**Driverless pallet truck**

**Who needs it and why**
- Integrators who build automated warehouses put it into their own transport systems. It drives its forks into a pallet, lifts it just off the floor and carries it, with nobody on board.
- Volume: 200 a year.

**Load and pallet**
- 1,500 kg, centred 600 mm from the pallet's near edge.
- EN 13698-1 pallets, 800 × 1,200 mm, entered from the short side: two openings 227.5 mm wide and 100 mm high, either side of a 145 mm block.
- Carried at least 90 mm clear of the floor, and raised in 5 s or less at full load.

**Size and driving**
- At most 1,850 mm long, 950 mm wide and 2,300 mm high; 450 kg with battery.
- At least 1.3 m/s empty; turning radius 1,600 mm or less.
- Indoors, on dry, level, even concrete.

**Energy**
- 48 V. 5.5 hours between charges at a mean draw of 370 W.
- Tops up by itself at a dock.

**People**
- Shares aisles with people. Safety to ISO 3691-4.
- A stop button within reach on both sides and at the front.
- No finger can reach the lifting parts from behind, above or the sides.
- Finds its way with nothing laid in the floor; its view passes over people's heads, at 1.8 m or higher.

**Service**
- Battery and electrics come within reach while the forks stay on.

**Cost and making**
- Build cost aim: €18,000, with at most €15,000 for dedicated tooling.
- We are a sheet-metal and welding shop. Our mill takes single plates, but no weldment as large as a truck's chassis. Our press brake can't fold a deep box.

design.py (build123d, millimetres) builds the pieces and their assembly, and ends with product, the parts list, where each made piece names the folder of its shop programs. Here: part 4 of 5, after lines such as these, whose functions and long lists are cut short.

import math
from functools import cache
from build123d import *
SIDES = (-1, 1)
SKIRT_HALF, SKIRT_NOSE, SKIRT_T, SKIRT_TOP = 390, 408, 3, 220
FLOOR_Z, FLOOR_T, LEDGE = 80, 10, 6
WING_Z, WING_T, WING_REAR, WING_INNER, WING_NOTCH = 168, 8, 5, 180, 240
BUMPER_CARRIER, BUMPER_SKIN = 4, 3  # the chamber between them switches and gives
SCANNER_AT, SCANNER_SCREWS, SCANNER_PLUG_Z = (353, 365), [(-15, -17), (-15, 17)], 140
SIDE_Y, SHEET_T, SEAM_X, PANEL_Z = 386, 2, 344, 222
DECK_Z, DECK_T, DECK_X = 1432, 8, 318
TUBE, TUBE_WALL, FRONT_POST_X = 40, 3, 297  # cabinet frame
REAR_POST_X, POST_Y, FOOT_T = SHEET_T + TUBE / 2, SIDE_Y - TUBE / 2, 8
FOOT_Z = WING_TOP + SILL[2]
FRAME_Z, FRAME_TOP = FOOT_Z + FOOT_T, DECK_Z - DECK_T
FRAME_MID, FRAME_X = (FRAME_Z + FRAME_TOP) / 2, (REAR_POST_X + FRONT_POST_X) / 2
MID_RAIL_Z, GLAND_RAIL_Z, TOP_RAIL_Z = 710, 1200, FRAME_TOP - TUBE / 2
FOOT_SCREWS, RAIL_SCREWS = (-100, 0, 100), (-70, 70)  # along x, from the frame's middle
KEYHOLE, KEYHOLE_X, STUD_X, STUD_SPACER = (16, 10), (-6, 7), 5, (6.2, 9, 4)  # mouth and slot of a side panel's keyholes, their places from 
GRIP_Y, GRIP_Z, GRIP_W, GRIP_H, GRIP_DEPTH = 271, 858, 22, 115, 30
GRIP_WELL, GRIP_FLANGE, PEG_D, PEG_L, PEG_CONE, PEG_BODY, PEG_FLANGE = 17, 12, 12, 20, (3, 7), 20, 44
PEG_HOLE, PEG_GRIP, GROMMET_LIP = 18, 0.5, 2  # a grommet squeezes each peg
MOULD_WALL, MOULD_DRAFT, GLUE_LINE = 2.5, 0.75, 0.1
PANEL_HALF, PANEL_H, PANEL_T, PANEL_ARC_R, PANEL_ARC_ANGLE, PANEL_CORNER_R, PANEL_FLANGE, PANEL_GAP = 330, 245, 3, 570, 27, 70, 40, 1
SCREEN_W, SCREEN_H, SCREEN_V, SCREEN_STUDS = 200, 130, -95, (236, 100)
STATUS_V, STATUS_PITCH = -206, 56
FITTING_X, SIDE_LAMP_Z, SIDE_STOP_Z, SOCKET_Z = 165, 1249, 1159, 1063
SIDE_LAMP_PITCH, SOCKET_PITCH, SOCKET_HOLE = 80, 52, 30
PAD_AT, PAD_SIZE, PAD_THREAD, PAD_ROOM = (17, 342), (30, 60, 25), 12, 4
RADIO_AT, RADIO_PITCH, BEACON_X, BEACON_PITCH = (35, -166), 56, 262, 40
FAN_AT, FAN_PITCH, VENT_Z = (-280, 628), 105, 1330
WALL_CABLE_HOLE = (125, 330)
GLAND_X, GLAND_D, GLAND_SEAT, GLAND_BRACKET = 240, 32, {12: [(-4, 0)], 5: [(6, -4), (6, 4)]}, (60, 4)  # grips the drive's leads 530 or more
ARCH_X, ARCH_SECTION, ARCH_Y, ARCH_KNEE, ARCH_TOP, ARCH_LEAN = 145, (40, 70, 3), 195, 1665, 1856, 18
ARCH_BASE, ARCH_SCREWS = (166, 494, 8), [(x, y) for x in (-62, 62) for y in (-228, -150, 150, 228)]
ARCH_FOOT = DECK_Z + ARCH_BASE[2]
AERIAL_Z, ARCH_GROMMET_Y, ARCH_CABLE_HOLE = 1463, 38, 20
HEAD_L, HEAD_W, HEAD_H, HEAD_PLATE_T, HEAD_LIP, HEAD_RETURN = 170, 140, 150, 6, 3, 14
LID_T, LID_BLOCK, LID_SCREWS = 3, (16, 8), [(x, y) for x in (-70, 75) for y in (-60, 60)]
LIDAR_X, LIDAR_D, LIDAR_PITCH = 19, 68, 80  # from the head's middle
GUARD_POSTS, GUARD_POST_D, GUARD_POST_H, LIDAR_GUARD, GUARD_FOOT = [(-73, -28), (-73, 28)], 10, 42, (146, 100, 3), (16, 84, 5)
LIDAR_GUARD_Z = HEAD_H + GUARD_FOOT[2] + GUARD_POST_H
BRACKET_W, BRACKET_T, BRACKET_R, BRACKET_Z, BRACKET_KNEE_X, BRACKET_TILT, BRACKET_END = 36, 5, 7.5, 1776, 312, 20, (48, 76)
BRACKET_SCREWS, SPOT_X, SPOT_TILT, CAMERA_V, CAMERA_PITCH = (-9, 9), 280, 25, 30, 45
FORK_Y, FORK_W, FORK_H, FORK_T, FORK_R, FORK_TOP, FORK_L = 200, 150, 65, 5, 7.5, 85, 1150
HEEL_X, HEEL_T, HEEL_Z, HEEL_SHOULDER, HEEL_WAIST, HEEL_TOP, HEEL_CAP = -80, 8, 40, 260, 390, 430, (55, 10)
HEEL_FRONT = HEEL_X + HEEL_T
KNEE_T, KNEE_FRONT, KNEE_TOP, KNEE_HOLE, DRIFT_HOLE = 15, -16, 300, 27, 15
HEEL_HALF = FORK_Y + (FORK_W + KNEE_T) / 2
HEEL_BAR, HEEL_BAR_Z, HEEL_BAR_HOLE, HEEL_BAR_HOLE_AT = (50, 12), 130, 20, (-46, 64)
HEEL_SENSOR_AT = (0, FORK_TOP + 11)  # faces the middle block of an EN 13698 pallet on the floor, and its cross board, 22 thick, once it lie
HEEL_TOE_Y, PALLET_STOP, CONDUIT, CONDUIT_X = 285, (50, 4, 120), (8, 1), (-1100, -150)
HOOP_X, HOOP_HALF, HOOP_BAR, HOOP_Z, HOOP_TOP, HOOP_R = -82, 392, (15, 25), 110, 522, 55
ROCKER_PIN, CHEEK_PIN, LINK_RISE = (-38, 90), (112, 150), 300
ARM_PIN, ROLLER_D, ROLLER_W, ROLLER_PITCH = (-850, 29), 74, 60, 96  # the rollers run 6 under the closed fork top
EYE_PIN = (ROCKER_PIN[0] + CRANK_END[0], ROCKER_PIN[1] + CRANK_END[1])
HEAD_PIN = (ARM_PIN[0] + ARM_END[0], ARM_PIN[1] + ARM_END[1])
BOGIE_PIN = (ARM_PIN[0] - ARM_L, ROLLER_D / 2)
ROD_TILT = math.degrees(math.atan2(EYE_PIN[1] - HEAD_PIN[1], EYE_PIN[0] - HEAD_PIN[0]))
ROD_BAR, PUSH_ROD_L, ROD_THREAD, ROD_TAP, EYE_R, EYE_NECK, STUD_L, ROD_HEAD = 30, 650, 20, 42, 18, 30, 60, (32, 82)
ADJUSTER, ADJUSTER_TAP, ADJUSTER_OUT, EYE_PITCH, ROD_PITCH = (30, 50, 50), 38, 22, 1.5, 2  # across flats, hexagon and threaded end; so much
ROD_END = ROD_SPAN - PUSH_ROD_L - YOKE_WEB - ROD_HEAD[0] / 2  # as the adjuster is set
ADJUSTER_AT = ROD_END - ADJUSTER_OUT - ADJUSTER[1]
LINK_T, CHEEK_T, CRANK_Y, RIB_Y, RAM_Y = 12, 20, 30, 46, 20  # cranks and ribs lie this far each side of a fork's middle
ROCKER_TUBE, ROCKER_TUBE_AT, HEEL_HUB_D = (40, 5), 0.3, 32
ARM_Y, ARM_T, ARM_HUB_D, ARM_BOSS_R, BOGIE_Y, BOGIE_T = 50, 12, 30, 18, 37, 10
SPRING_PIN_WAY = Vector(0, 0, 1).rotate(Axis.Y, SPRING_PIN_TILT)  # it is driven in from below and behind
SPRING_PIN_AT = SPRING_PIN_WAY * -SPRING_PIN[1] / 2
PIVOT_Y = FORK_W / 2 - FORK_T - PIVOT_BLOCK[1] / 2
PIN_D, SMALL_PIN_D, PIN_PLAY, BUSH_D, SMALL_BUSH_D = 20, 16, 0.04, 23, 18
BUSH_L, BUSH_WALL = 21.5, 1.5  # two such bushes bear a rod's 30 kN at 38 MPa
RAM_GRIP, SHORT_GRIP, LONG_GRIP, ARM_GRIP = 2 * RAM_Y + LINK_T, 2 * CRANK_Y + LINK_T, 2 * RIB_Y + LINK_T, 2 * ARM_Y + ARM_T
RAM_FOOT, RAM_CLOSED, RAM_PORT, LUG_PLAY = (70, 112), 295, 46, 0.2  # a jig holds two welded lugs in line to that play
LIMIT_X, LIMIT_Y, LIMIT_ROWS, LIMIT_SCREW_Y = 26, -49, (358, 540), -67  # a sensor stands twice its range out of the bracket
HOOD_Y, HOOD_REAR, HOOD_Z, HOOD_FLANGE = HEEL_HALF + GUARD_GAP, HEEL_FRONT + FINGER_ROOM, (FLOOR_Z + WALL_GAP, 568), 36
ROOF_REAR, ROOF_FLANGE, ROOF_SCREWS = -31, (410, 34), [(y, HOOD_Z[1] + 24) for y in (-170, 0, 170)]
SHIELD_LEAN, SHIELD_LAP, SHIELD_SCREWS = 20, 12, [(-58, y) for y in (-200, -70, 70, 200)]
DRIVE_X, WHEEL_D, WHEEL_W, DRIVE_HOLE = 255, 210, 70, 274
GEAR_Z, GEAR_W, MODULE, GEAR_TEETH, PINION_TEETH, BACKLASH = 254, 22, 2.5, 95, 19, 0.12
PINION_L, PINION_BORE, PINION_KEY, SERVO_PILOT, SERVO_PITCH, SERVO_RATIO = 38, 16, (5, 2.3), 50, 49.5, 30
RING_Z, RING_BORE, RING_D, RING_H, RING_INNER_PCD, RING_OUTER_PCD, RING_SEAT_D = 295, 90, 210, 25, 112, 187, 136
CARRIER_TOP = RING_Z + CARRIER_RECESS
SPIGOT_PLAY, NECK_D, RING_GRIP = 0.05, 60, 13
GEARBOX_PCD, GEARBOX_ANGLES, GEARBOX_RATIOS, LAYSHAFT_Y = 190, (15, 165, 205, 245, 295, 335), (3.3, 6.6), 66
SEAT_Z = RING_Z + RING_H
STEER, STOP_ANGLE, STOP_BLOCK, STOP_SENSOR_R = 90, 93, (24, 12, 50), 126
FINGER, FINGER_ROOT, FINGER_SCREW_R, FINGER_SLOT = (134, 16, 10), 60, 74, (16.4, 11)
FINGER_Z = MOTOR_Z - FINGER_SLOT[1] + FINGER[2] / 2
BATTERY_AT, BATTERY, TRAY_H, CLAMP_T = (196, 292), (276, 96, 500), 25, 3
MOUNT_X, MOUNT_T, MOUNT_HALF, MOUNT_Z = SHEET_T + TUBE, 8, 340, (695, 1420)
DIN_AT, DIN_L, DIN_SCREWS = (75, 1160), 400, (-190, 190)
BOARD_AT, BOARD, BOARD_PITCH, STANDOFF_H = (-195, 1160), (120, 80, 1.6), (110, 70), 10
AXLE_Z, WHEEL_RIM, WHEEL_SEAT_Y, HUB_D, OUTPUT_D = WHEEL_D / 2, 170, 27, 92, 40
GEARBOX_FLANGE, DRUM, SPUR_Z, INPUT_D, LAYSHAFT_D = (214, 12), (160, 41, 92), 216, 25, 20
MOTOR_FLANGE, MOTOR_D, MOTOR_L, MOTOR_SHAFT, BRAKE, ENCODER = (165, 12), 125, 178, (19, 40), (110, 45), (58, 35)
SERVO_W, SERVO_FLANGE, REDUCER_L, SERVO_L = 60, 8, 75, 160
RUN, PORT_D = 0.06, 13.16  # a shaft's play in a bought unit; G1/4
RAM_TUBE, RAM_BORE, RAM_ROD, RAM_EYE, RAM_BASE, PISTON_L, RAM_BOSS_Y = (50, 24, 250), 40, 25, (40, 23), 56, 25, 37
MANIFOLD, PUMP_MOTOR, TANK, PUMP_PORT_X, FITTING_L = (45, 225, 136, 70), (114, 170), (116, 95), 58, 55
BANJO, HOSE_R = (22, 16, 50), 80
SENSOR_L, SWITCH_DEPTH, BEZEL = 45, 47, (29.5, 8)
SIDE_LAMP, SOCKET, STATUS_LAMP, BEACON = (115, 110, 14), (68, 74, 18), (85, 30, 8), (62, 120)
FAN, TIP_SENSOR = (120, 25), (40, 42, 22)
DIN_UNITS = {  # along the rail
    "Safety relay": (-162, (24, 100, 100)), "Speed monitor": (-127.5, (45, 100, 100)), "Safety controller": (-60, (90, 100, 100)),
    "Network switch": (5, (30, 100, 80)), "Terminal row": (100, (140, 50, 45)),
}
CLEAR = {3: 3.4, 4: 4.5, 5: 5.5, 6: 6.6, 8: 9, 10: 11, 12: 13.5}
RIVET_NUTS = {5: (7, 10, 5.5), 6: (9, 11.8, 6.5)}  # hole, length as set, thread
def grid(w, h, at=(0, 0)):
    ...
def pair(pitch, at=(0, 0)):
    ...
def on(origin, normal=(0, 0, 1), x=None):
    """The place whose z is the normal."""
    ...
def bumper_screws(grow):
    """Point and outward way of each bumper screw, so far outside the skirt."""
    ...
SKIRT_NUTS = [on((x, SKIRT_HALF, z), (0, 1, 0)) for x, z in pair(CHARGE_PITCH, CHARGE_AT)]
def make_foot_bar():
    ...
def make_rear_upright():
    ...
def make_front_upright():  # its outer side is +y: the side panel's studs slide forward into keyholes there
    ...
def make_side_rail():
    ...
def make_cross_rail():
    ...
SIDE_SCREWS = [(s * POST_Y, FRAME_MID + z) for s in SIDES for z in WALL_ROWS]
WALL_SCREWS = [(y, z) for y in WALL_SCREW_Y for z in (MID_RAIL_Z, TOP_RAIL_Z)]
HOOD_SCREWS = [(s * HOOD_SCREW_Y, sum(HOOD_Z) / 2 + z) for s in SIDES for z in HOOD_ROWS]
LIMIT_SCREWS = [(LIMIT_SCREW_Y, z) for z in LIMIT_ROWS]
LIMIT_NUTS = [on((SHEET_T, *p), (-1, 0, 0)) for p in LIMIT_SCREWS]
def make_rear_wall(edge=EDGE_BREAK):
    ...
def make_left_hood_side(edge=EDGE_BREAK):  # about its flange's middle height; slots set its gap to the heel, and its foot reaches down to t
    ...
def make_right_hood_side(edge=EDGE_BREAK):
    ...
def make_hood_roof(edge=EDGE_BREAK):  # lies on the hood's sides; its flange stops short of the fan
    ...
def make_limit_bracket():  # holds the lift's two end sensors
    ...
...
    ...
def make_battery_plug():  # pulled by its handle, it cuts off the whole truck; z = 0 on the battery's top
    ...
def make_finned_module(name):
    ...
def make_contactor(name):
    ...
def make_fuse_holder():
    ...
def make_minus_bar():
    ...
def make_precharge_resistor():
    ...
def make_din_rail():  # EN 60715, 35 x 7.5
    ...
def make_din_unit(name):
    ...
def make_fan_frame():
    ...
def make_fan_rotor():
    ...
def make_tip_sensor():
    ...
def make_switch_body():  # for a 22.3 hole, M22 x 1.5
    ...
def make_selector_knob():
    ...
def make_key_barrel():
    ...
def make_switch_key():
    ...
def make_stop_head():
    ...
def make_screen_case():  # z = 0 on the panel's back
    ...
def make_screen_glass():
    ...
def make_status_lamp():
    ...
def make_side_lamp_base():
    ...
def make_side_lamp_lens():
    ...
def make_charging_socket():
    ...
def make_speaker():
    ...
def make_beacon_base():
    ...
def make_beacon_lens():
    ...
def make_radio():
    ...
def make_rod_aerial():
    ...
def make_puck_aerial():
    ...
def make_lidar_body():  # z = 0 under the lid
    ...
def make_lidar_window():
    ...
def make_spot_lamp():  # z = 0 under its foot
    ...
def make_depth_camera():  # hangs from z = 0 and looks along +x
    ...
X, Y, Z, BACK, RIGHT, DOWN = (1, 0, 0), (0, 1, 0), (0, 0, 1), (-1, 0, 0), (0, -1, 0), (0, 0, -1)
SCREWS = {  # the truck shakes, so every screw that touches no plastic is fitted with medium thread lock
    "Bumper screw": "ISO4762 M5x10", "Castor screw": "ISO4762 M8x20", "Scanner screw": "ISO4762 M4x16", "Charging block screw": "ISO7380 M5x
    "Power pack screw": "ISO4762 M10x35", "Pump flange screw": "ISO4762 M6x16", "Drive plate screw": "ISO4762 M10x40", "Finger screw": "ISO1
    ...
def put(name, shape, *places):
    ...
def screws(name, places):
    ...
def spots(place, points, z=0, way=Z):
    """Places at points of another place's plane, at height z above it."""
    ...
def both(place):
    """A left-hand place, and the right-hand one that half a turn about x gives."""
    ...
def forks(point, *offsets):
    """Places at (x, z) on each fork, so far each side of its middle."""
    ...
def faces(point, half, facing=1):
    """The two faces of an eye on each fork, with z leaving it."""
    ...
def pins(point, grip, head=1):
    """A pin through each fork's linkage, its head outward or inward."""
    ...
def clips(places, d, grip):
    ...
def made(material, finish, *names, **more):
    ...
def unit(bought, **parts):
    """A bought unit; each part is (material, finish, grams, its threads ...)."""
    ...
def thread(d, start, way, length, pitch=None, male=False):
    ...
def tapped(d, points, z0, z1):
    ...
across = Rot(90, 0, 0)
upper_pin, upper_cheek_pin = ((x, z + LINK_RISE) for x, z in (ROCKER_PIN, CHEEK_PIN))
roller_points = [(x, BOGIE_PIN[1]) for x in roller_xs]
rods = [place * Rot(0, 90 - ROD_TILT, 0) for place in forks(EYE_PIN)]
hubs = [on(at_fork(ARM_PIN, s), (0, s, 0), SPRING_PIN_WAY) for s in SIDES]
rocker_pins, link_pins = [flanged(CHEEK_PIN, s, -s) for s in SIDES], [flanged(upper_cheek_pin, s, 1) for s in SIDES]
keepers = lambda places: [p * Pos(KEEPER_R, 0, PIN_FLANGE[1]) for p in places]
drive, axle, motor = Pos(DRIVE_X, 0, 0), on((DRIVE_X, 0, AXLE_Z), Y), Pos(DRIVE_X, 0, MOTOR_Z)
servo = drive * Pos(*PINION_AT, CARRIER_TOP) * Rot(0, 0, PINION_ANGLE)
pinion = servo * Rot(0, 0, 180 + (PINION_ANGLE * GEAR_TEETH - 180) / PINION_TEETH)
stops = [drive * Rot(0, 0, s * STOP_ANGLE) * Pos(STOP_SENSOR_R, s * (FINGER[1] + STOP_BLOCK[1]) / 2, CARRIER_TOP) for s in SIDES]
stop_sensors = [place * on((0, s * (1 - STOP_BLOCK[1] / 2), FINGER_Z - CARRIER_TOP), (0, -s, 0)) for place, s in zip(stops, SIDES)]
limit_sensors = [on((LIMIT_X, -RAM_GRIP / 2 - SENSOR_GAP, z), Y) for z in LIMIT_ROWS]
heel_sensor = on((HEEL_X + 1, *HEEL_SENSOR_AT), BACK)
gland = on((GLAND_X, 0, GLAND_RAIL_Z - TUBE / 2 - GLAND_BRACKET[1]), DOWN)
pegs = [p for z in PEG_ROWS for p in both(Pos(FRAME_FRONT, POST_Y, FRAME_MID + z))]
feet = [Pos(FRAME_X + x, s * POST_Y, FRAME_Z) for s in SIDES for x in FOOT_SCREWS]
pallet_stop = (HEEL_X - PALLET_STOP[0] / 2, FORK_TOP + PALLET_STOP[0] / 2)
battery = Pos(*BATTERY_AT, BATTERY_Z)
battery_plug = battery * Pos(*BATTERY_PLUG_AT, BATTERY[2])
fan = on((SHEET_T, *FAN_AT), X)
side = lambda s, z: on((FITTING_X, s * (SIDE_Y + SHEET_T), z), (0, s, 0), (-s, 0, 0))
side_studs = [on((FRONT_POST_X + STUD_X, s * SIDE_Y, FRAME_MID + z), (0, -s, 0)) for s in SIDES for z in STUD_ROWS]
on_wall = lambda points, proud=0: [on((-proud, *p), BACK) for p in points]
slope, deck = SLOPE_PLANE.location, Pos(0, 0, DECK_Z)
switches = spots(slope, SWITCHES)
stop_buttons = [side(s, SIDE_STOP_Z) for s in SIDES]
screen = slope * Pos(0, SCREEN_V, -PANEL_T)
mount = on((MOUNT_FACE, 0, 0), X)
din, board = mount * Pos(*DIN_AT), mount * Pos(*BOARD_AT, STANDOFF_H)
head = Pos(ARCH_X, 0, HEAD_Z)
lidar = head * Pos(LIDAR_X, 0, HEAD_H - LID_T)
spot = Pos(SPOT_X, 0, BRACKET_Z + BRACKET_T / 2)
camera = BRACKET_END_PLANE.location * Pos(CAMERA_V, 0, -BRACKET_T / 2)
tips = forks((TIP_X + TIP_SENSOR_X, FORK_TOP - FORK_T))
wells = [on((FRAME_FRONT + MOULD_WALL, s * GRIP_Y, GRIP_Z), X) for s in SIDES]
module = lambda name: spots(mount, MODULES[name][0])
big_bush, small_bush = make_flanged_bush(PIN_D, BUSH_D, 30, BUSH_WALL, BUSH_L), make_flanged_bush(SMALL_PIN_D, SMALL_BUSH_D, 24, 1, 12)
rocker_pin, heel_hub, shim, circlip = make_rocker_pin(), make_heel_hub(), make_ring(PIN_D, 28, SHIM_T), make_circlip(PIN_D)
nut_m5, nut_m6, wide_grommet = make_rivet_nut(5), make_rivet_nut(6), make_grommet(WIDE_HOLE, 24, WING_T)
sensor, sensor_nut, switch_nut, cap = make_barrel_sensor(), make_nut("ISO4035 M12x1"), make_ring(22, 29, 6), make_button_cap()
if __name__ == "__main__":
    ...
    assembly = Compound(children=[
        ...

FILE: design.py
        *put("Drive plate", make_drive_plate(), drive * Pos(0, 0, CARRIER_TOP)),  # Drive plate
        *screws("Drive plate screw", spots(drive, CARRIER_SCREWS, CARRIER_TOP)),  # Drive plate screw
        *put("Steering stop", make_steering_stop(), *stops),  # Steering stop
        *put("Steering sensor", sensor, *stop_sensors),  # Steering sensor
        *put("Steering sensor lock nut", sensor_nut, *[p * on((0, 0, 1 - STOP_BLOCK[1]), DOWN) for p in stop_sensors]),  # Steering sensor lock nut
        *put("Slewing outer ring", make_slewing_outer_ring(), drive * Pos(0, 0, RING_Z)),  # Slewing outer ring
        *put("Slewing inner ring", make_slewing_inner_ring(), drive * Pos(0, 0, RING_Z)),  # Slewing inner ring
        *screws("Outer ring screw", spots(drive, RING_SCREWS, SEAT_Z - RING_HEAD_ROOM)),  # Outer ring screw
        *put("Steering gear", make_steering_gear(), drive * Pos(0, 0, GEAR_Z)),  # Steering gear
        *screws("Steering gear screw", spots(drive, GEAR_SCREWS, RING_Z - RING_GRIP, DOWN)),  # Steering gear screw
        *put("Gearbox case", make_gearbox_case(), drive),  # Gearbox case
        *put("Gearbox input", make_gearbox_input(), drive),  # Gearbox input
        *put("Gearbox layshaft", make_gearbox_layshaft(), drive * Pos(0, LAYSHAFT_Y)),  # Gearbox layshaft
        *put("Gearbox output", make_gearbox_output(), axle),  # Gearbox output
        *screws("Gearbox screw", spots(drive, GEARBOX_SCREWS, GEAR_Z - GEARBOX_FLANGE[1], DOWN)),  # Gearbox screw
        *put("Drive wheel centre", make_wheel_centre(), axle),  # Drive wheel centre
        *put("Drive tyre", make_tyre(WHEEL_RIM, WHEEL_D, WHEEL_W, 6), axle),  # Drive tyre
        *screws("Wheel screw", spots(axle, WHEEL_SCREWS, WHEEL_SEAT_Y - 13, DOWN)),  # Wheel screw
        *put("Motor seat", make_motor_seat(), drive * Pos(0, 0, SEAT_Z)),  # Motor seat
        *put("Steering finger", make_steering_finger(), drive * Pos(0, 0, FINGER_Z)),  # Steering finger
        *screws("Finger screw", spots(drive, [(FINGER_SCREW_R, 0)], FINGER_Z + FINGER[2] / 2)),  # Finger screw
        *screws("Motor seat screw", spots(drive, SEAT_SCREWS, SEAT_Z + RING_GRIP)),  # Motor seat screw
        *put("Traction motor housing", make_motor_housing(), motor),  # Traction motor housing
        *put("Traction stator", make_ring(72, MOTOR_D - 10, 100), motor * Pos(0, 0, 40)),  # Traction stator
        *put("Traction rotor", make_motor_rotor(), motor),  # Traction rotor
        *put("Traction brake", make_motor_brake(), motor * Pos(0, 0, MOTOR_L)),  # Traction brake
        *put("Traction encoder", make_motor_encoder(), motor * Pos(0, 0, MOTOR_L + BRAKE[1])),  # Traction encoder
        *put("Motor key", make_key(6, 25), motor * on((MOTOR_SHAFT[0] / 2 - 3.5, 0, MOTOR_KEY_Z), X, Z)),  # Motor key
        *screws("Motor screw", spots(motor, MOTOR_SCREWS, MOTOR_FLANGE[1])),  # Motor screw
        *put("Servo case", make_servo_case(), servo),  # Servo case
        *put("Servo stator", make_ring(29, 50, 60), servo * Pos(0, 0, REDUCER_L + 12)),  # Servo stator
        *put("Servo rotor", make_servo_rotor(), servo),  # Servo rotor
        *put("Servo output", make_servo_output(), pinion),  # Servo output
        *put("Servo encoder", make_servo_encoder(), servo * Pos(0, 0, SERVO_L)),  # Servo encoder
        *screws("Servo screw", spots(servo, grid(SERVO_PITCH, SERVO_PITCH), SERVO_FLANGE)),  # Servo screw
        *put("Pinion key", make_key(5, 25), pinion * on((PINION_BORE / 2 - 3, 0, SERVO_KEY_Z), X, Z)),  # Pinion key
        *put("Steering pinion", make_steering_pinion(), pinion * Pos(0, 0, PINION_Z - CARRIER_TOP)),  # Steering pinion
        *put("Pinion washer", make_ring(CLEAR[5], 22, 3), pinion * on((0, 0, PINION_Z - CARRIER_TOP), DOWN)),  # Pinion washer
        *screws("Pinion screw with thread lock", spots(pinion, [(0, 0)], PINION_Z - CARRIER_TOP - 3, DOWN)),  # Pinion screw with thread lock
        *put("Fork", make_fork(), *forks((0, 0))),  # Fork
        *put("Fork nose", make_fork_nose(), *forks((0, 0))),  # Fork nose
        *put("Pivot block", make_pivot_block(), *forks(ARM_PIN, -PIVOT_Y, PIVOT_Y)),  # Pivot block
        *put("Fork conduit", make_fork_conduit(), *[on((CONDUIT_X[0], s * (FORK_Y - CONDUIT_AT[0]), CONDUIT_AT[1]), X) for s in SIDES]),  # Fork conduit
        *put("Pallet stop", make_pallet_stop(), *[p * across for p in forks(pallet_stop)]),  # Pallet stop
        *put("Pallet stop plug", make_square_plug(), *faces(pallet_stop, PALLET_STOP[2] / 2)),  # Pallet stop plug
        *put("Heel plate", make_heel_plate(), Pos(HEEL_X, 0, 0)),  # Heel plate
        *put("Heel rib", make_heel_rib(), *forks((0, 0), -RIB_Y, RIB_Y)),  # Heel rib
        *put("Heel knee", make_heel_knee(), *[Pos(0, s * (FORK_Y - FORK_W / 2)) for s in SIDES]),  # Heel knee
        *put("Heel side", make_heel_side(), *[Pos(0, s * (FORK_Y + FORK_W / 2)) for s in SIDES]),  # Heel side
        *put("Heel side plug", make_tube_plug(KNEE_HOLE), *[on((x, s * HEEL_HALF, z), (0, s, 0)) for s in SIDES for x, z in (ROCKER_PIN, upper_pin)]),  # Heel side plug
        *put("Heel bar", make_heel_bar(), Pos(0, 0, HEEL_BAR_Z)),  # Heel bar
        *put("Heel grommet", make_grommet(HEEL_BAR_HOLE, 15, HEEL_BAR[1]), Pos(*HEEL_BAR_HOLE_AT, HEEL_BAR_Z)),  # Heel grommet
        *put("Ram plate", make_ram_plate(), *[Pos(0, s * RAM_Y) for s in SIDES]),  # Ram plate
        *put("Heel cap", make_heel_cap(), Pos(0, 0, HEEL_TOP)),  # Heel cap
        *put("Heel shield", make_heel_shield(), Pos()),  # Heel shield
        *screws("Shield screw", spots(Pos(), SHIELD_SCREWS, HEEL_TOP + HEEL_CAP[1] + SHEET_T)),  # Shield screw
        *put("Hoop", make_hoop(), Pos(HOOP_X, 0, 0)),  # Hoop
        *put("Pivot bush", big_bush, *faces(ARM_PIN, ARM_GRIP / 2)),  # Pivot bush
        *put("Pivot shim", shim, *faces(ARM_PIN, ARM_GRIP / 2 + BUSH_WALL)),  # Pivot shim
        *put("Tip sensor", make_tip_sensor(), *tips),  # Tip sensor
        *screws("Tip sensor screw", [p for s in SIDES for p in spots(Pos(0, s * FORK_Y), TIP_SCREWS, FORK_TOP)]),  # Tip sensor screw
        *put("Heel sensor", sensor, heel_sensor),  # Heel sensor
        *put("Heel sensor lock nut", sensor_nut, on((HEEL_FRONT, *HEEL_SENSOR_AT), X)),  # Heel sensor lock nut
        *put("Rocker crank", make_rocker_crank(), *forks(ROCKER_PIN, -CRANK_Y, CRANK_Y)),  # Rocker crank
        *put("Rocker hub", heel_hub, *[p * across for p in forks(ROCKER_PIN)]),  # Rocker hub
        *put("Rocker tube", make_rocker_tube(), Pos(ROCKER_PIN[0] + TUBE_AT[0], 0, ROCKER_PIN[1] + TUBE_AT[1]) * across),  # Rocker tube
        *put("Rocker tube plug", make_tube_plug(ROCKER_TUBE[0] - 2 * ROCKER_TUBE[1]), *faces((ROCKER_PIN[0] + TUBE_AT[0], ROCKER_PIN[1] + TUBE_AT[1]), SHORT_GRIP / 2)[::3]),  # Rocker tube plug
        *put("Rocker bush", big_bush, *faces(ROCKER_PIN, SHORT_GRIP / 2)),  # Rocker bush
        *put("Upper link", make_upper_link(), *forks(upper_pin, -CRANK_Y, CRANK_Y)),  # Upper link
        *put("Link hub", heel_hub, *[p * across for p in forks(upper_pin)]),  # Link hub
        *put("Link bush", big_bush, *faces(upper_pin, SHORT_GRIP / 2)),  # Link bush
        *put("Heel pin", make_long_pin(), *pins(ROCKER_PIN, LONG_GRIP), *pins(upper_pin, LONG_GRIP)),  # Heel pin
        *put("Heel shim", shim, *faces(ROCKER_PIN, SHORT_GRIP / 2 + BUSH_WALL), *faces(upper_pin, SHORT_GRIP / 2 + BUSH_WALL)),  # Heel shim
        *put("Heel circlip", circlip, *clips(pins(ROCKER_PIN, LONG_GRIP) + pins(upper_pin, LONG_GRIP), PIN_D, LONG_GRIP)),  # Heel circlip
        *put("Rocker pin", rocker_pin, *rocker_pins),  # Rocker pin
        *screws("Rocker pin screw", keepers(rocker_pins)),  # Rocker pin screw
        *put("Link pin", rocker_pin, *link_pins),  # Link pin
        *screws("Link pin screw", keepers(link_pins)),  # Link pin screw
        *put("Eye pin", make_short_pin(), *pins(EYE_PIN, SHORT_GRIP, -1)),  # Eye pin
        *put("Eye shim", shim, *faces(EYE_PIN, CHEEK_T + BUSH_WALL)),  # Eye shim
        *put("Eye circlip", circlip, *clips(pins(EYE_PIN, SHORT_GRIP, -1), PIN_D, SHORT_GRIP)),  # Eye circlip
        *put("Push rod", make_push_rod(), *[p * Pos(0, 0, -ROD_END) for p in rods]),  # Push rod
        *put("Rod head", make_rod_head(), *[p * across for p in forks(HEAD_PIN)]),  # Rod head
        *put("Rod yoke", make_rod_yoke(), *[p * Rot(0, -ROD_TILT, 0) * Pos(ROD_HEAD[0] / 2, 0) for p in forks(HEAD_PIN)]),  # Rod yoke
        *put("Rod stud", make_rod_stud(), *[p * Pos(0, 0, -EYE_NECK) for p in rods]),  # Rod stud
        *put("Rod eye", make_rod_eye(), *[p * Rot(0, -90, 0) * Pos(0, k * CHEEK_T / 2) for p in rods for k in SIDES]),  # Rod eye
        *put("Rod adjuster", make_rod_adjuster(), *[p * Pos(0, 0, -ADJUSTER_AT) for p in rods]),  # Rod adjuster
        *put("Eye lock nut", make_nut("ISO4035 M20x1.5"), *[p * Pos(0, 0, -ADJUSTER_AT) for p in rods]),  # Eye lock nut
        *put("Rod lock nut", make_nut("ISO4035 M20x2"), *[p * Pos(0, 0, -ROD_END) for p in rods]),  # Rod lock nut
        *put("Eye bush", big_bush, *faces(EYE_PIN, CHEEK_T)),  # Eye bush
        *put("Rod head bush", big_bush, *faces(HEAD_PIN, ROD_HEAD[1] / 2)),  # Rod head bush
        *put("Arm plate", make_arm_plate(), *forks(ARM_PIN, -ARM_Y, ARM_Y)),  # Arm plate
        *put("Arm hub", make_arm_hub(), *hubs),  # Arm hub
        *put("Pivot pin", make_pivot_pin(), *hubs),  # Pivot pin
        *put("Spring pin", make_spring_pin(), *[on(SPRING_PIN_AT + (ARM_PIN[0], s * (FORK_Y + PIVOT_Y), ARM_PIN[1]), -SPRING_PIN_WAY) for s in SIDES]),  # Spring pin
        *put("Arm pin", make_arm_pin(), *pins(HEAD_PIN, ARM_GRIP, -1)),  # Arm pin
        *put("Arm circlip", circlip, *clips(pins(HEAD_PIN, ARM_GRIP, -1), PIN_D, ARM_GRIP)),  # Arm circlip
        *put("Bogie pin", make_bogie_pin(), *pins(BOGIE_PIN, ARM_GRIP)),  # Bogie pin
        *put("Bogie circlip", make_circlip(SMALL_PIN_D), *clips(pins(BOGIE_PIN, ARM_GRIP), SMALL_PIN_D, ARM_GRIP)),  # Bogie circlip
        *put("Bogie plate", make_bogie_plate(), *forks(BOGIE_PIN, -BOGIE_Y, BOGIE_Y)),  # Bogie plate
        *put("Bogie bush", small_bush, *faces(BOGIE_PIN, BOGIE_Y + BOGIE_T / 2)),  # Bogie bush
        *put("Roller axle", make_roller_axle(), *[p * across for point in roller_points for p in forks(point)]),  # Roller axle
        *put("Load roller", make_load_roller(), *[p * across for point in roller_points for p in forks(point)]),  # Load roller
        *put("Roller bearing inner ring", make_ring(BEARING[0], BEARING[1], BEARING[3]), *[p for point in roller_points for p in faces(point, ROLLER_W / 2 - BEARING[3])]),  # Roller bearing inner ring
        *put("Roller bearing outer ring", make_ring(BEARING[1] + RUN, *BEARING[2:]), *[p for point in roller_points for p in faces(point, ROLLER_W / 2 - BEARING[3])]),  # Roller bearing outer ring
        *put("Roller shim", shim, *[p for point in roller_points for p in faces(point, ROLLER_W / 2)]),  # Roller shim
        *put("Foot bar", make_foot_bar(), *[Pos(FRAME_X, s * POST_Y, FOOT_Z) for s in SIDES]),  # Foot bar
        *put("Rear upright", make_rear_upright(), *both(Pos(REAR_POST_X, POST_Y, FRAME_MID))),  # Rear upright
        *put("Front upright", make_front_upright(), *both(Pos(FRONT_POST_X, POST_Y, FRAME_MID))),  # Front upright
        *put("Side rail", make_side_rail(), *[on((FRAME_X, s * POST_Y, z), X, way) for s in SIDES for z, way in ((MID_RAIL_Z, (0, -s, 0)), (TOP_RAIL_Z, Z))]),  # Side rail
        *put("Cross rail", make_cross_rail(), *[Pos(x, 0, z) * across for x, z in ((REAR_POST_X, MID_RAIL_Z), (REAR_POST_X, TOP_RAIL_Z), (FRONT_POST_X, GRIP_Z), (FRONT_POST_X, GLAND_RAIL_Z))]),  # Cross rail
        *put("Gland bracket", make_gland_bracket(), Pos(GLAND_X, 0, GLAND_RAIL_Z - TUBE / 2)),  # Gland bracket
        *put("Cable gland", make_cable_gland(), gland),  # Cable gland
        *put("Gland nut", make_gland_nut(), gland * on((0, 0, -GLAND_BRACKET[1]), DOWN)),  # Gland nut
        *put("Peg grommet", make_grommet(PEG_HOLE, PEG_D - PEG_GRIP, TUBE_WALL), *[on(p.position, X) for p in pegs]),  # Peg grommet
        *put("Frame nut M5", nut_m5, *spots(Pos(), DECK_SCREWS, FRAME_TOP), *[on((FRAME_X + x, POST_Y - TUBE / 2, MID_RAIL_Z), RIGHT) for x in RAIL_SCREWS]),  # Frame nut M5
        *put("Frame nut M6", nut_m6, *on_wall(WALL_SCREWS + SIDE_SCREWS, -SHEET_T), *spots(mount, MOUNT_SCREWS, -MOUNT_T), *[p * Pos(0, 0, -MOULD_WALL) for p in wells]),  # Frame nut M6
        *put("Skirt nut", nut_m5, *SKIRT_NUTS),  # Skirt nut
        *put("Limit bracket nut", nut_m5, *LIMIT_NUTS),  # Limit bracket nut
        *put("Panel nut", nut_m5, *spots(Pos(), PANEL_SCREWS, FRAME_TOP)),  # Panel nut

        *put("Bracket nut", nut_m5, *[Pos(ARCH_X, 0) * p for p in BRACKET_NUTS]),  # Bracket nut
        *put("Aerial nut", nut_m6, *[Pos(ARCH_X, 0) * p for p in AERIAL_NUTS]),  # Aerial nut
        *put("Frame washer", make_ring(*FRAME_WASHER), *feet),  # Frame washer
        *screws("Frame screw", [p * Pos(0, 0, FRAME_WASHER[2]) for p in feet]),  # Frame screw
        *put("Rear wall", make_rear_wall(), Pos()),  # Rear wall
        *put("Rear wall washer", make_ring(*WALL_WASHER), *on_wall(WALL_SCREWS)),  # Rear wall washer
        *screws("Rear wall screw", on_wall(WALL_SCREWS, WALL_WASHER[2])),  # Rear wall screw
        *put("Hood nut", make_clinch_nut(), *[on((SHEET_T, *p), X) for p in HOOD_SCREWS + ROOF_SCREWS]),  # Hood nut
        *put("Right hood side", make_right_hood_side(), Pos(0, 0, sum(HOOD_Z) / 2)),  # Right hood side
        *put("Left hood side", make_left_hood_side(), Pos(0, 0, sum(HOOD_Z) / 2)),  # Left hood side
        *screws("Hood screw", on_wall(HOOD_SCREWS, SHEET_T)),  # Hood screw
        *put("Hood roof", make_hood_roof(), Pos()),  # Hood roof
        *screws("Roof screw", on_wall(ROOF_SCREWS, SHEET_T)),  # Roof screw
        *put("Wall grommet", make_grommet(25, 19, SHEET_T), on((0, *WALL_CABLE_HOLE), BACK)),  # Wall grommet
        *put("Limit bracket", make_limit_bracket(), Pos()),  # Limit bracket
        *screws("Limit bracket screw", on_wall(LIMIT_SCREWS)),  # Limit bracket screw
        *put("Lift sensor", sensor, *limit_sensors),  # Lift sensor
        *put("Lift sensor lock nut", sensor_nut, *[on((LIMIT_X, LIMIT_Y, z), RIGHT) for z in LIMIT_ROWS]),  # Lift sensor lock nut
        *put("Fan frame", make_fan_frame(), fan),  # Fan frame
        *put("Fan rotor", make_fan_rotor(), fan),  # Fan rotor
        *screws("Fan screw", spots(fan, grid(FAN_PITCH, FAN_PITCH), -SHEET_T, DOWN)),  # Fan screw
        *put("Fan nut", make_nut("ISO10511 M4"), *spots(fan, grid(FAN_PITCH, FAN_PITCH), FAN[1])),  # Fan nut
        *put("Right side panel", make_right_side_panel(), Pos()),  # Right side panel
        *put("Left side panel", make_left_side_panel(), Pos()),  # Left side panel
        *put("Side panel stud", make_clinch_stud(), *[p * Pos(0, 0, -SHEET_T) for p in side_studs]),  # Side panel stud
        *put("Side panel spacer", make_ring(*STUD_SPACER), *side_studs),  # Side panel spacer
        *put("Side panel nut", make_flange_nut(), *[p * Pos(0, 0, STUD_SPACER[2]) for p in side_studs]),  # Side panel nut
        *put("Side panel washer", make_ring(*WALL_WASHER), *on_wall(SIDE_SCREWS, SHEET_T)),  # Side panel washer
        *screws("Side panel screw", on_wall(SIDE_SCREWS, SHEET_T + WALL_WASHER[2])),  # Side panel screw
        *put("Side lamp base", make_side_lamp_base(), *[side(s, SIDE_LAMP_Z) for s in SIDES]),  # Side lamp base
        *put("Side lamp lens", make_side_lamp_lens(), *[side(s, SIDE_LAMP_Z) for s in SIDES]),  # Side lamp lens
        *put("Charging socket", make_charging_socket(), side(-1, SOCKET_Z)),  # Charging socket
        *put("Speaker", make_speaker(), side(1, SOCKET_Z)),  # Speaker
        *screws("Side fitting screw", [p for s in SIDES for z, pitch in ((SIDE_LAMP_Z, SIDE_LAMP_PITCH), (SOCKET_Z, SOCKET_PITCH)) for p in spots(side(s, z), pair(pitch), -SHEET_T, DOWN)]),  # Side fitting screw
        *put("Side stop button body", make_switch_body(), *stop_buttons),  # Side stop button body
        *put("Side stop button head", make_stop_head(), *stop_buttons),  # Side stop button head
        *put("Side switch nut", switch_nut, *[p * on((0, 0, -SHEET_T), DOWN) for p in stop_buttons]),  # Side switch nut
        *put("Battery", make_battery(), battery),  # Battery
        *put("Battery plug", make_battery_plug(), battery_plug),  # Battery plug
        *put("Battery clamp", make_battery_clamp(), Pos(FRAME_X, POST_Y - TUBE / 2, MID_RAIL_Z)),  # Battery clamp
        *screws("Battery clamp screw", [on((FRAME_X + x, POST_Y - TUBE / 2 - CLAMP_T, MID_RAIL_Z), RIGHT) for x in RAIL_SCREWS]),  # Battery clamp screw
        *put("Mounting plate", make_mounting_plate(), Pos(MOUNT_X, 0, 0)),  # Mounting plate
        *screws("Mounting plate screw", spots(mount, MOUNT_SCREWS)),  # Mounting plate screw
        *put("Main fuse", make_fuse_holder(), *module("Main fuse")),  # Main fuse
        *put("Branch fuse", make_fuse_holder(), *module("Branch fuse")),  # Branch fuse
        *put("Main contactor", make_contactor("Main contactor"), *module("Main contactor")),  # Main contactor
        *put("Pump contactor", make_contactor("Pump contactor"), *module("Pump contactor")),  # Pump contactor
        *put("Precharge resistor", make_precharge_resistor(), *module("Precharge resistor")),  # Precharge resistor
        *put("Charging fuse", make_fuse_holder(), *module("Charging fuse")),  # Charging fuse
        *put("Charging contactor", make_contactor("Charging contactor"), *module("Charging contactor")),  # Charging contactor
        *put("Minus bar", make_minus_bar(), *module("Minus bar")),  # Minus bar
        *put("Traction drive", make_finned_module("Traction drive"), *module("Traction drive")),  # Traction drive
        *put("Steering drive", make_finned_module("Steering drive"), *module("Steering drive")),  # Steering drive
        *put("Converter", make_finned_module("Converter"), *module("Converter")),  # Converter
        *put("Computer", make_finned_module("Computer"), *module("Computer")),  # Computer
        *screws("Module screw with thread lock", spots(mount, MODULE_SCREWS, 3)),  # Module screw with thread lock
        *put("DIN rail", make_din_rail(), din),  # DIN rail
        *screws("Rail screw", spots(din, [(x, 0) for x in DIN_SCREWS], 1)),  # Rail screw
        *put("Safety controller", make_din_unit("Safety controller"), din * Pos(DIN_UNITS["Safety controller"][0], 0)),  # Safety controller
        *put("Speed monitor", make_din_unit("Speed monitor"), din * Pos(DIN_UNITS["Speed monitor"][0], 0)),  # Speed monitor
        *put("Safety relay", make_din_unit("Safety relay"), din * Pos(DIN_UNITS["Safety relay"][0], 0)),  # Safety relay
        *put("Network switch", make_din_unit("Network switch"), din * Pos(DIN_UNITS["Network switch"][0], 0)),  # Network switch
        *put("Terminal row", make_din_unit("Terminal row"), din * Pos(DIN_UNITS["Terminal row"][0], 0)),  # Terminal row
        *put("Standoff", make_standoff(), *spots(board, grid(*BOARD_PITCH), -STANDOFF_H)),  # Standoff
        *put("IO board", make_io_board(), board),  # IO board
        *screws("Board screw", spots(board, grid(*BOARD_PITCH), BOARD[2])),  # Board screw
        *put("Deck", make_deck(), deck),  # Deck
        *put("Deck grommet", wide_grommet, *spots(deck, [(ARCH_X, s * ARCH_Y) for s in SIDES], -DECK_T, DOWN)),  # Deck grommet
        *put("Lifting pad", make_lifting_pad(), *[Pos(PAD_AT[0], s * PAD_AT[1], FRAME_TOP) for s in SIDES]),  # Lifting pad
        *put("Deck washer", make_ring(*DECK_WASHER), *spots(deck, DECK_SCREWS)),  # Deck washer
        *screws("Deck screw", spots(deck, DECK_SCREWS, DECK_WASHER[2])),  # Deck screw
        *put("Beacon base", make_beacon_base(), deck * Pos(BEACON_X, 0)),  # Beacon base
        *put("Beacon lens", make_beacon_lens(), deck * Pos(BEACON_X, 0)),  # Beacon lens
        *put("Radio", make_radio(), deck * Pos(*RADIO_AT)),  # Radio
        *screws("Deck fitting screw", spots(deck, RADIO_SCREWS + BEACON_SCREWS, -DECK_T, DOWN)),  # Deck fitting screw
        *put("Control panel", make_control_panel(), Pos()),  # Control panel
        *screws("Panel screw", spots(deck, PANEL_SCREWS)),  # Panel screw
        *put("Screen stud", make_clinch_stud(), *spots(screen, grid(*SCREEN_STUDS), PANEL_T, DOWN)),  # Screen stud
        *put("Screen case", make_screen_case(), screen),  # Screen case
        *put("Screen glass", make_screen_glass(), screen),  # Screen glass
        *put("Screen nut", make_flange_nut(), *spots(screen, grid(*SCREEN_STUDS), -3, DOWN)),  # Screen nut
        *put("Start button body", make_switch_body(), switches[0]),  # Start button body
        *put("Start button cap", cap, switches[0]),  # Start button cap
        *put("Reset button body", make_switch_body(), switches[1]),  # Reset button body
        *put("Reset button cap", cap, switches[1]),  # Reset button cap
        *put("Mode switch body", make_switch_body(), switches[2]),  # Mode switch body
        *put("Mode switch knob", make_selector_knob(), switches[2]),  # Mode switch knob
        *put("Key switch body", make_switch_body(), switches[3]),  # Key switch body
        *put("Key switch barrel", make_key_barrel(), switches[3]),  # Key switch barrel
        *put("Key switch key", make_switch_key(), switches[3]),  # Key switch key
        *put("Halt button body", make_switch_body(), *switches[4:6]),  # Halt button body
        *put("Halt button cap", cap, *switches[4:6]),  # Halt button cap
        *put("Panel stop button body", make_switch_body(), switches[6]),  # Panel stop button body
        *put("Panel stop button head", make_stop_head(), switches[6]),  # Panel stop button head
        *put("Panel switch nut", switch_nut, *spots(slope, SWITCHES, -PANEL_T, DOWN)),  # Panel switch nut
        *put("Status lamp", make_status_lamp(), slope * Pos(0, STATUS_V)),  # Status lamp
        *screws("Status lamp screw", spots(slope, pair(STATUS_PITCH, (0, STATUS_V)), -PANEL_T, DOWN)),  # Status lamp screw
        *put("Arch base", make_arch_base(), deck * Pos(ARCH_X, 0)),  # Arch base
        *put("Arch", make_arch(), Pos(ARCH_X, 0)),  # Arch
        *put("Arch lining", make_arch_lining(), Pos(ARCH_X, 0)),  # Arch lining
        *put("Arch front", make_arch_front(), Pos(ARCH_X, 0)),  # Arch front
        *put("Arch back", make_arch_back(), Pos(ARCH_X - (ARCH_SECTION[1] - ARCH_SECTION[2]) / 2, 0)),  # Arch back
        *screws("Arch screw", spots(Pos(ARCH_X, 0), ARCH_SCREWS, ARCH_FOOT)),  # Arch screw
        *put("Arch grommet", make_grommet(ARCH_CABLE_HOLE, 15, ARCH_SECTION[2]), on((BRACKET_X, ARCH_GROMMET_Y, ARCH_BAR_Z), X)),  # Arch grommet
        *put("Rod aerial", make_rod_aerial(), *[Pos(ARCH_X, 0) * p for p in AERIAL_NUTS]),  # Rod aerial
        *put("Puck aerial", make_puck_aerial(), Pos(ARCH_X, 0, ARCH_FOOT)),  # Puck aerial
        *put("Head plate", make_head_plate(), head),  # Head plate
        *put("Head grommet", make_grommet(ARCH_CABLE_HOLE, 15, HEAD_PLATE_T + ARCH_SECTION[2]), head),  # Head grommet
        *put("Head side", make_head_side(), *[head * Pos(0, s * (HEAD_W - SHEET_T) / 2) for s in SIDES]),  # Head side
        *put("Head front", make_head_front(), head * Pos(HEAD_L / 2, 0)),  # Head front
        *put("Head lid", make_head_lid(), head),  # Head lid
        *put("Lid block", make_lid_block(), *spots(head, LID_SCREWS, HEAD_H - LID_T)),  # Lid block
        *screws("Lid screw", spots(head, LID_SCREWS, HEAD_H)),  # Lid screw
        *put("Lidar body", make_lidar_body(), lidar),  # Lidar body
        *put("Lidar window", make_lidar_window(), lidar),  # Lidar window
        *screws("Lidar screw", spots(lidar, grid(LIDAR_PITCH, LIDAR_PITCH), LID_T)),  # Lidar screw
        *put("Guard foot", make_guard_foot(), head * Pos(0, 0, HEAD_H)),  # Guard foot
        *put("Guard post", make_guard_post(), *spots(head, GUARD_POSTS, HEAD_H + GUARD_FOOT[2])),  # Guard post
        *screws("Guard post screw", spots(head, GUARD_POSTS, HEAD_H - LID_T, DOWN)),  # Guard post screw
        *put("Lidar guard", make_lidar_guard(), head * Pos(0, 0, LIDAR_GUARD_Z)),  # Lidar guard
        *screws("Guard screw", spots(head, GUARD_POSTS, LIDAR_GUARD_Z + LIDAR_GUARD[2])),  # Guard screw
        *put("Lamp bracket", make_lamp_bracket(), Pos()),  # Lamp bracket
        *screws("Bracket screw", [on((BRACKET_X + BRACKET_T, y, ARCH_BAR_Z), X) for y in BRACKET_SCREWS]),  # Bracket screw
        *put("Spot lamp", make_spot_lamp(), spot),  # Spot lamp
        *screws("Spot lamp screw", spots(spot, [(0, 0)], -BRACKET_T, DOWN)),  # Spot lamp screw
        *put("Depth camera", make_depth_camera(), camera),  # Depth camera
        *screws("Camera screw", spots(camera, [(0, s * CAMERA_PITCH / 2) for s in SIDES], BRACKET_T)),  # Camera screw
        *put("Cover", make_cover(), Pos()),  # Cover
        *put("Grip cup", make_grip_cup(), *both(Pos(FRAME_FRONT, GRIP_Y, GRIP_Z))),  # Grip cup
        *put("Cover peg", make_cover_peg(), *pegs),  # Cover peg
        *put("Cover washer", make_ring(*WASHER), *wells),  # Cover washer
        *screws("Cover screw", [p * Pos(0, 0, WASHER[2]) for p in wells]),  # Cover screw
    ])

    S235, S355, SHEET, C45, PIN_STEEL = "mild steel S235", "structural steel S355", "steel DC01", "steel C45", "alloy steel 42CrMo4"
    DARK, GREY, FORK_PAINT, BLACK, ALU = "#383838 paint", "#4a4a4a paint", "#404040 paint", "#2c2c2c plastic", "aluminium"
    rod_thread = lambda male, start, length, pitch=None: thread(ROD_THREAD, (0, 0, -start), DOWN, length, pitch, male)
    switch_body = ("PA6", BLACK, 35, thread(22, (0, 0, -0.5), DOWN, 12.5, 1.5, True))
    barrel_sensor = ("stainless steel", "stainless steel", 25, thread(12, (0, 0, 0), DOWN, SENSOR_L - 8, 1, True))
    rivet_nut = lambda d, grams, *names: unit(f"countersunk blind rivet nut M{d}, steel, as set in a 3 mm wall", **dict.fromkeys(names, ("zinc steel", "zinc steel", grams, thread(d, (0, 0, -RIVET_NUTS[d][1]), Z, RIVET_NUTS[d][2]))))
    grommet = lambda size, wall, grams: {"bought": f"push-in rubber grommet {size} for a {wall} mm wall", "material": "rubber", "finish": "black rubber", "grams": grams, "flexible": True}
    flanged_bush = ("steel strip with sintered bronze and PTFE lining", "tin-plated steel")
    pieces = {
        **made(S235, DARK, "Floor plate", "Base rim", "Rear rim", "Cross beam", "Guard floor", "Guard wall", "Pocket wall", "Wing plate", "Sill", "Castor pad", "Skirt", "Battery tray"),
        **made(S355, DARK, "Left cheek", "Right cheek", "Ram lug", "Drive plate", "Steering stop", "Motor seat", "Steering finger", "Rocker crank", "Rocker tube", "Upper link"),
        **made(S355, DARK, "Rocker hub", "Link hub", folder="heel_hub"),
        **made(S355, DARK, "Rod head", "Rod yoke", "Rod eye", "Arm plate", "Arm hub", "Bogie plate", "Lamp bracket"),
        **made(S355, DARK, "Push rod", threads=rod_thread(False, 0, ROD_TAP, ROD_PITCH)),
        **made(PIN_STEEL, DARK, "Rod stud", threads=rod_thread(True, 0, STUD_L, EYE_PITCH)),
        **made(PIN_STEEL, "blackened steel", "Rod adjuster", threads=rod_thread(False, 0, ADJUSTER_TAP, EYE_PITCH) + rod_thread(True, *ADJUSTER[1:], ROD_PITCH)),
        **made(S355, "blackened steel", "Bearing cap"),
        **made("phosphor bronze", "bronze", "Locating sleeve", "Floating sleeve"),
        **made("galvanised steel DX51D", "zinc steel", "Castor shim"),
        **made(S355, FORK_PAINT, "Fork", "Fork nose", "Pivot block", "Heel plate", "Heel rib", "Heel knee", "Heel side", "Heel bar", "Ram plate", "Heel cap"),
        **made(S235, FORK_PAINT, "Hoop", "Pallet stop", "Fork conduit", "Deck"),
        **made(S235, DARK, "Foot bar", "Rear upright", "Front upright", "Side rail", "Cross rail", "Lifting pad", "Gland bracket", "Limit bracket", "Battery clamp", "Control panel"),
        **made(S235, DARK, "Arch base", "Arch", "Arch lining", "Arch front", "Arch back", "Head plate", "Head side", "Head front", "Lid block", "Head lid", "Guard foot", "Lidar guard"),
        **made(SHEET, GREY, "Rear wall", "Left side panel", "Right side panel", "Left hood side", "Right hood side", "Hood roof"),
        **made(SHEET, FORK_PAINT, "Heel shield"),
        **made("aluminium 5052-H32", ALU, "Mounting plate"),
        **made("aluminium 6061-T6", DARK, "Guard post"),
        **made(C45, "steel", "Roller axle", "Steering gear"),
        **made(PIN_STEEL, "steel", "Pivot pin", "Arm pin", "Bogie pin", "Ram pin", "Steering pinion"),
        **made(PIN_STEEL, "steel", "Rocker pin", "Link pin", folder="rocker_pin"),
        **made(PIN_STEEL, "steel", "Eye pin", folder="short_pin"),
        **made(PIN_STEEL, "steel", "Heel pin", folder="long_pin"),
        **made("spring steel", "blue paint", "Suspension spring"),
        **made("ABS", "#ff8c00 plastic", "Cover"),
        **made("ABS", BLACK, "Grip cup", "Cover peg"),
        **made("FR4", "green plastic", "IO board"),
        **{name: {"bought": size, "finish": "blackened steel"} for name, size in SCREWS.items()},
        **{name: {"bought": "ISO4035 M12x1"} for name in ("Steering sensor lock nut", "Heel sensor lock nut", "Lift sensor lock nut")},
        "Eye lock nut": {"bought": "ISO4035 M20x1.5"},
        "Rod lock nut": {"bought": "ISO4035 M20x2"},
        "Hood nut": {"bought": "CLINCH M5"},
        "Fan nut": {"bought": "ISO10511 M4"},
        "Cover washer": {"bought": "ISO7089 M6"},
        **unit("hardened clamping washer DIN 6340 M8, 23 x 4", Frame_washer=("steel", "blackened steel", 11)),
        **unit("thick washer DIN 7349 M6, 17 x 3, zinc steel", **{name + "_washer": ("mild steel", "zinc steel", 4.6) for name in ("Rear_wall", "Side_panel")}),
        **unit("thick washer DIN 7349 M5, 15 x 2, black zinc steel", Deck_washer=("mild steel", "blackened steel", 2.4)),
        **unit("steel spacer sleeve 6.2 x 9 x 4", Side_panel_spacer=("steel", "zinc steel", 1)),
        **unit("spherical plain bearing ISO 12240-1 GE 25, 25 x 42 x 20, PTFE lined, 51 kN", Pivot_bearing_outer_ring=("steel and PTFE", "steel", 60), Pivot_bearing_inner_ring=("bearing steel", "chrome", 60)),
        "Roller bearing inner ring": {"bought": "BEARING 6204"},
        "Roller bearing outer ring": {"bought": "BEARING 6204"},
        **unit("flanged composite bush 20 x 23 x 21.5, flange 30", **{name + "_bush": (*flanged_bush, 19) for name in ("Pivot", "Rocker", "Link", "Eye", "Rod_head")}),
        **unit("flanged composite bush 16 x 18 x 12, flange 24", Bogie_bush=(*flanged_bush, 6)),
        **{name + " circlip": {"bought": "shaft circlip DIN 471 20 x 1.2, groove 19 x 1.3", "material": "spring steel", "finish": "blackened steel", "grams": 1.3, "flexible": True} for name in ("Heel", "Eye", "Arm")},
        "Bogie circlip": {"bought": "shaft circlip DIN 471 16 x 1, groove 15.2 x 1.1", "material": "spring steel", "finish": "blackened steel", "grams": 0.8, "flexible": True},
        "Wall grommet": grommet("25 x 19", SHEET_T, 3),
        "Arch grommet": grommet("20 x 15", ARCH_SECTION[2], 2),
        "Head grommet": grommet("20 x 15", HEAD_PLATE_T + ARCH_SECTION[2], 3),
        "Heel grommet": grommet("20 x 15", HEEL_BAR[1], 3),
        "Deck grommet": grommet("30 x 24", DECK_T, 6),
        "Wing grommet": grommet("30 x 24", WING_T, 6),
        "Edge grommet": grommet("16 x 11", WING_T, 2),
        "Floor grommet": grommet("16 x 11", FLOOR_T, 2),
        "Pocket grommet": grommet("26 x 12, oblong,", SKIRT_T, 1),
        "Peg grommet": grommet("18 x 11.5", TUBE_WALL, 2),
        **unit("cable gland M32 x 1.5 with an insert for three leads", Cable_gland=("PA6", "grey plastic", 35, thread(GLAND_D, (0, 0, 0), DOWN, 13, 1.5, True))),
        **unit("lock nut M32 x 1.5 for a cable gland", Gland_nut=("PA6", "grey plastic", 5, thread(GLAND_D, (0, 0, 0), Z, 7, 1.5))),
        **rivet_nut(5, 1.6, "Frame nut M5", "Skirt nut", "Limit bracket nut", "Panel nut", "Bracket nut"),
        **rivet_nut(6, 3.4, "Frame nut M6", "Aerial nut"),
        **unit("ribbed tube plug for a 30 mm bore", Rocker_tube_plug=("LDPE", BLACK, 4)),
        **unit("ribbed tube plug for a 27 mm bore", Heel_side_plug=("LDPE", BLACK, 3)),
        **unit("ribbed plug for square tube 50 x 4", Pallet_stop_plug=("LDPE", BLACK, 12)),
        **unit("shim ring 20 x 28 x 2, steel, DIN 988", **{name + "_shim": ("steel", "steel", 5) for name in ("Roller", "Pivot", "Heel", "Eye")}),
        **unit("slotted spring pin ISO 8752 5 x 40, heavy duty, 17.54 kN", Spring_pin=("spring steel", "blackened steel", 4)),
        **unit("parallel key DIN6885 A 6 x 6 x 25, steel C45", Motor_key=(C45, "steel", 7)),
        **unit("parallel key DIN6885 A 5 x 5 x 25, steel C45", Pinion_key=(C45, "steel", 5)),
        **unit("shaft end washer 5.5 x 22 x 3", Pinion_washer=("steel", "zinc steel", 8)),
        "Side panel stud": {"bought": "STUD M6x16", "finish": GREY},
        "Screen stud": {"bought": "STUD M6x16", "finish": DARK},
        **unit("serrated flange nut M6, class 8, zinc plated, DIN 6923", **{name + "_nut": ("steel", "zinc steel", 3.8, thread(6, (0, 0, 0), Z, 6)) for name in ("Side_panel", "Screen")}),
        **unit("ring nut M22 x 1.5", **{name + "_switch_nut": ("PA6", "grey plastic", 2, thread(22, (0, 0, 0), Z, 6, 1.5)) for name in ("Side", "Panel")}),
        **unit("brass board standoff M3 x 10 with stud", Standoff=("brass", "brass", 2.2, thread(3, (0, 0, 0), DOWN, 6, male=True), thread(3, (0, 0, STANDOFF_H), DOWN, 6))),
        **unit("polyurethane load roller 74 x 60 on a steel core, seats for two 6204, 600 kg", Load_roller=("polyurethane on steel", "#8a2b1e plastic", 600)),
        **unit("heavy swivel castor with swing arm and seats for two springs, polyurethane wheel 100 x 40, 400 kg", Castor_plate=("steel", "zinc steel", 850), Castor_fork=("steel", "zinc steel", 1700, tapped(10, SPRING_SEATS, SPRING_TOP, SPRING_TOP + 17)),
               Castor_arm=("steel", "zinc steel", 480), Castor_wheel=("polyurethane on iron", "#8a2b1e plastic", 1200)),
        **unit("shoulder screw ISO 7379 12 x 90, M10, class 12.9", Castor_stop_bolt=("steel", "blackened steel", 104, thread(10, (0, 0, 0), DOWN, 16, male=True))),
        **unit("drive wheel 210 x 70, polyurethane on iron, 1000 kg", Drive_wheel_centre=("cast iron", "dark grey paint", 3600), Drive_tyre=("polyurethane", "#8a2b1e plastic", 1000)),
        **unit("bolted crossed roller bearing 90 x 210 x 25, static 76.8 kN", Slewing_outer_ring=("bearing steel", "steel", 3041), Slewing_inner_ring=("bearing steel", "steel", 1859, tapped(8, GEAR_SCREWS + SEAT_SCREWS, 0, RING_H))),
        **unit("upright spur and bevel wheel gearbox 21.8:1, 300 N m, oil filled, with taper roller bearings and lip seals", Gearbox_case=("ductile iron", "dark grey paint", 8500), Gearbox_input=("steel", "steel", 650), Gearbox_layshaft=("steel", "steel", 1100), Gearbox_output=("steel", "steel", 2100, tapped(10, WHEEL_SCREWS, WHEEL_SEAT_Y, DRUM[1] - 1))),
        **unit("permanent magnet traction motor 48 V 1.5 kW, 3000 rpm, 4.8 N m, with spring brake 10 N m and safety encoder", Traction_motor_housing=(ALU, "black paint", 2600), Traction_stator=("electrical steel and copper", "copper", 4500), Traction_rotor=("steel", "steel", 3600), Traction_brake=("steel", "zinc steel", 2200), Traction_encoder=(ALU, "black paint", 200)),
        **unit("servo motor 48 V 200 W, 0.64 N m, with planetary gearbox 30:1 and absolute safety encoder", Servo_case=(ALU, "black paint", 750), Servo_stator=("electrical steel and copper", "copper", 550), Servo_rotor=("steel", "steel", 380), Servo_output=("steel", "steel", 650, tapped(5, [(0, 0)], SERVO_TIP, SERVO_TIP + 15)), Servo_encoder=("PA6", BLACK, 90)),
        **unit("hydraulic cylinder 40/25 x 120, single acting, eye ends for 20 mm pins, 180 bar", Cylinder_barrel=("steel", "black paint", 2200, thread(PORT_D, (0, -RAM_BOSS_Y, RAM_PORT), Y, 14, 1.337)), Cylinder_rod=("steel", "chrome", 1200)),
        **unit("G1/4 adaptor and swivel nut fitting for a 6 mm hydraulic hose, EN 857 1SC, 225 bar", Hose_fitting=("steel", "zinc steel", 80, thread(PORT_D, (0, 0, 0), DOWN, 11, 1.337, True))),
        **unit("banjo fitting for a 6 mm hydraulic hose, 225 bar, with bonded seals", Hose_banjo=("steel", "zinc steel", 65)),
        **unit("banjo bolt G1/4", Banjo_bolt=("steel", "zinc steel", 35, thread(PORT_D, (0, 0, -BANJO[1] + 2), DOWN, 13, 1.337, True))),
        **unit("hydraulic power pack 48 V 0.8 kW, 2.6 l/min, relief 160 bar, with check valve, flow regulator and 24 V lowering valve",
               Pump_manifold=(ALU, ALU, 3800, *[thread(10, point, RIGHT, 20) for point in PUMP_TAPS], thread(PORT_D, PUMP_PORT, RIGHT, 14, 1.337), *[tapped(6, PUMP_TIES, z, z + 14) for z in (-14, -MANIFOLD[3])]), Pump_motor=("steel", "black paint", 6000), Oil_tank=("HDPE", "white plastic", 950)),
        **unit("lithium iron phosphate battery 48 V 50 Ah with protection board, thermistor, CAN and a two-pole plug of 175 A", Battery=("steel case", "#2a4d8f paint", 24800), Battery_plug=("PC", "blue plastic", 250)),
        **unit("fuse 80 A 80 V in a holder", Main_fuse=("PA6", BLACK, 110)),
        **unit("fuse 15 A 80 V in a holder", Branch_fuse=("PA6", BLACK, 100)),
        **unit("fuse 40 A 80 V in a holder", Charging_fuse=("PA6", BLACK, 100)),
        **unit("resistor 47 ohm 50 W in an aluminium case", Precharge_resistor=(ALU, ALU, 35)),
        **unit("contactor 48 V 100 A, 24 V coil with suppressor and feedback contact", Main_contactor=("PA6", BLACK, 380), Pump_contactor=("PA6", BLACK, 380), Charging_contactor=("PA6", BLACK, 380)),
        **unit("insulated bus bar 150 A, seven studs", Minus_bar=("brass and PA6", BLACK, 230)),
        **unit("servo drive 48 V 40 A, 100 A peak, with 24 V logic supply, CAN, brake output and safe torque off", Traction_drive=(ALU, ALU, 1200)),
        **unit("servo drive 48 V 6 A, 18 A peak, with 24 V logic supply, CAN and safe torque off", Steering_drive=(ALU, ALU, 450)),
        **unit("isolated converter 48 V to 24 V, 200 W, with remote on and off", Converter=(ALU, ALU, 620)),
        **unit("fanless industrial computer 24 V 35 W with inertial sensor and CAN", Computer=(ALU, "dark grey paint", 1700)),
        **unit("top hat rail 35 x 7.5, EN 60715", DIN_rail=("steel", "zinc steel", 135)),
        **unit("two-channel safety controller 24 V, clips on a rail", Safety_controller=("PC", "yellow plastic", 450)),
        **unit("safe speed and direction monitor 24 V for two encoders, passes their signals on, clips on a rail", Speed_monitor=("PC", "yellow plastic", 250)),
        **unit("safety relay 24 V, two circuits of 6 A with two forced contacts each, clips on a rail", Safety_relay=("PC", "yellow plastic", 200)),
        **unit("Ethernet switch 24 V, eight ports with power over Ethernet, clips on a rail", Network_switch=(ALU, "blue paint", 250)),
        **unit("row of fused terminals 24 V 10 A, clips on a rail", Terminal_row=("brass and PA6", "grey plastic", 300)),
        **unit("cabinet fan 120 mm, 24 V 4 W", Fan_frame=("PBT", BLACK, 100), Fan_rotor=("PBT", "dark grey plastic", 70)),
        **unit("inductive proximity sensor M12 x 1, 24 V", Steering_sensor=barrel_sensor),
        **unit("inductive proximity sensor M12 x 1, 24 V, non-flush, range 8 mm", Lift_sensor=barrel_sensor),
        **unit("photoelectric pallet sensor M12 x 1, 24 V", Heel_sensor=barrel_sensor),
        **unit("photoelectric fork tip sensor 24 V with test input", Tip_sensor=(ALU, BLACK, 70, tapped(5, [(0, y) for _, y in TIP_SCREWS], -10, 0))),
        **unit("charging contacts 48 V 30 A with pilot contact", Charging_block=("PA6", BLACK, 95), Charging_pad=("copper", "copper", 36), Charging_pilot=("copper", "copper", 8)),
        **unit("safety contact edge, hollow rubber on a steel carrier, bent to the base", Bumper=("rubber EPDM and steel", "#303030 rubber", 1500, *[thread(5, point, way, BUMPER_CARRIER) for point, way in bumper_screws(LEDGE)])),
        **unit("safety laser scanner 24 V, 270 degrees", Scanner_body=(ALU, DARK, 200, tapped(4, SCANNER_SCREWS, -10, 0)), Scanner_window=("PC", "#202020 plastic", 60)),
        **unit("self-adhesive LED strip 24 V 1 W, green", Corner_light_strip=("silicone", BLACK, 6), Corner_light_lens=("silicone", "#22c032 plastic", 3)),
        **unit("LED turn lamp 24 V 3 W, amber", Side_lamp_base=("ABS", BLACK, 130, tapped(4, pair(SIDE_LAMP_PITCH), 0, 8)), Side_lamp_lens=("PC", "#ffa020 plastic", 45)),
        **unit("charging socket 48 V 30 A with flap, pilot contact and two-channel plug switch", Charging_socket=("PA6", BLACK, 130, tapped(4, pair(SOCKET_PITCH), 0, 8))),
        **unit("voice alarm speaker 24 V 5 W", Speaker=("ABS", BLACK, 130, tapped(4, pair(SOCKET_PITCH), 0, 8))),

        **unit("emergency stop button 22 mm, 40 mm head, twist release, 2 NC, M12 plug", **{f"{where}_stop_button_{part}": data for where in ("Side", "Panel") for part, data in (("body", switch_body), ("head", ("PA6", "#d01c24 plastic", 18)))}),
        **unit("push button 22 mm, green, 1 NO, M12 plug", Start_button_body=switch_body, Start_button_cap=("PC", "#35b01e plastic", 6)),
        **unit("push button 22 mm, blue, 1 NO, M12 plug", Reset_button_body=switch_body, Reset_button_cap=("PC", "#1296c8 plastic", 6)),
        **unit("push button 22 mm, red, 1 NC, M12 plug", Halt_button_body=switch_body, Halt_button_cap=("PC", "#d01c24 plastic", 6)),
        **unit("selector switch 22 mm, two positions, M12 plug", Mode_switch_body=switch_body, Mode_switch_knob=("PA6", "white plastic", 8)),
        **unit("key switch 22 mm, two positions, M12 plug", Key_switch_body=switch_body, Key_switch_barrel=("zinc", "chrome", 30), Key_switch_key=("brass and PA6", BLACK, 8)),
        **unit("touch screen 10 inch, 24 V 8 W, rear mounted", Screen_case=(ALU, "black paint", 1000), Screen_glass=("glass", "#c4c4c8 plastic", 250)),
        **unit("LED status lamp 24 V 1 W, white", Status_lamp=("PC", "white plastic", 22, tapped(4, pair(STATUS_PITCH), 0, STATUS_LAMP[2] - 2))),
        **unit("LED beacon 24 V 4 W, red", Beacon_base=("ABS", "#b01018 plastic", 110, tapped(4, [(0, y) for _, y in BEACON_SCREWS], 0, 9)), Beacon_lens=("PC", "#e0141e plastic", 45)),
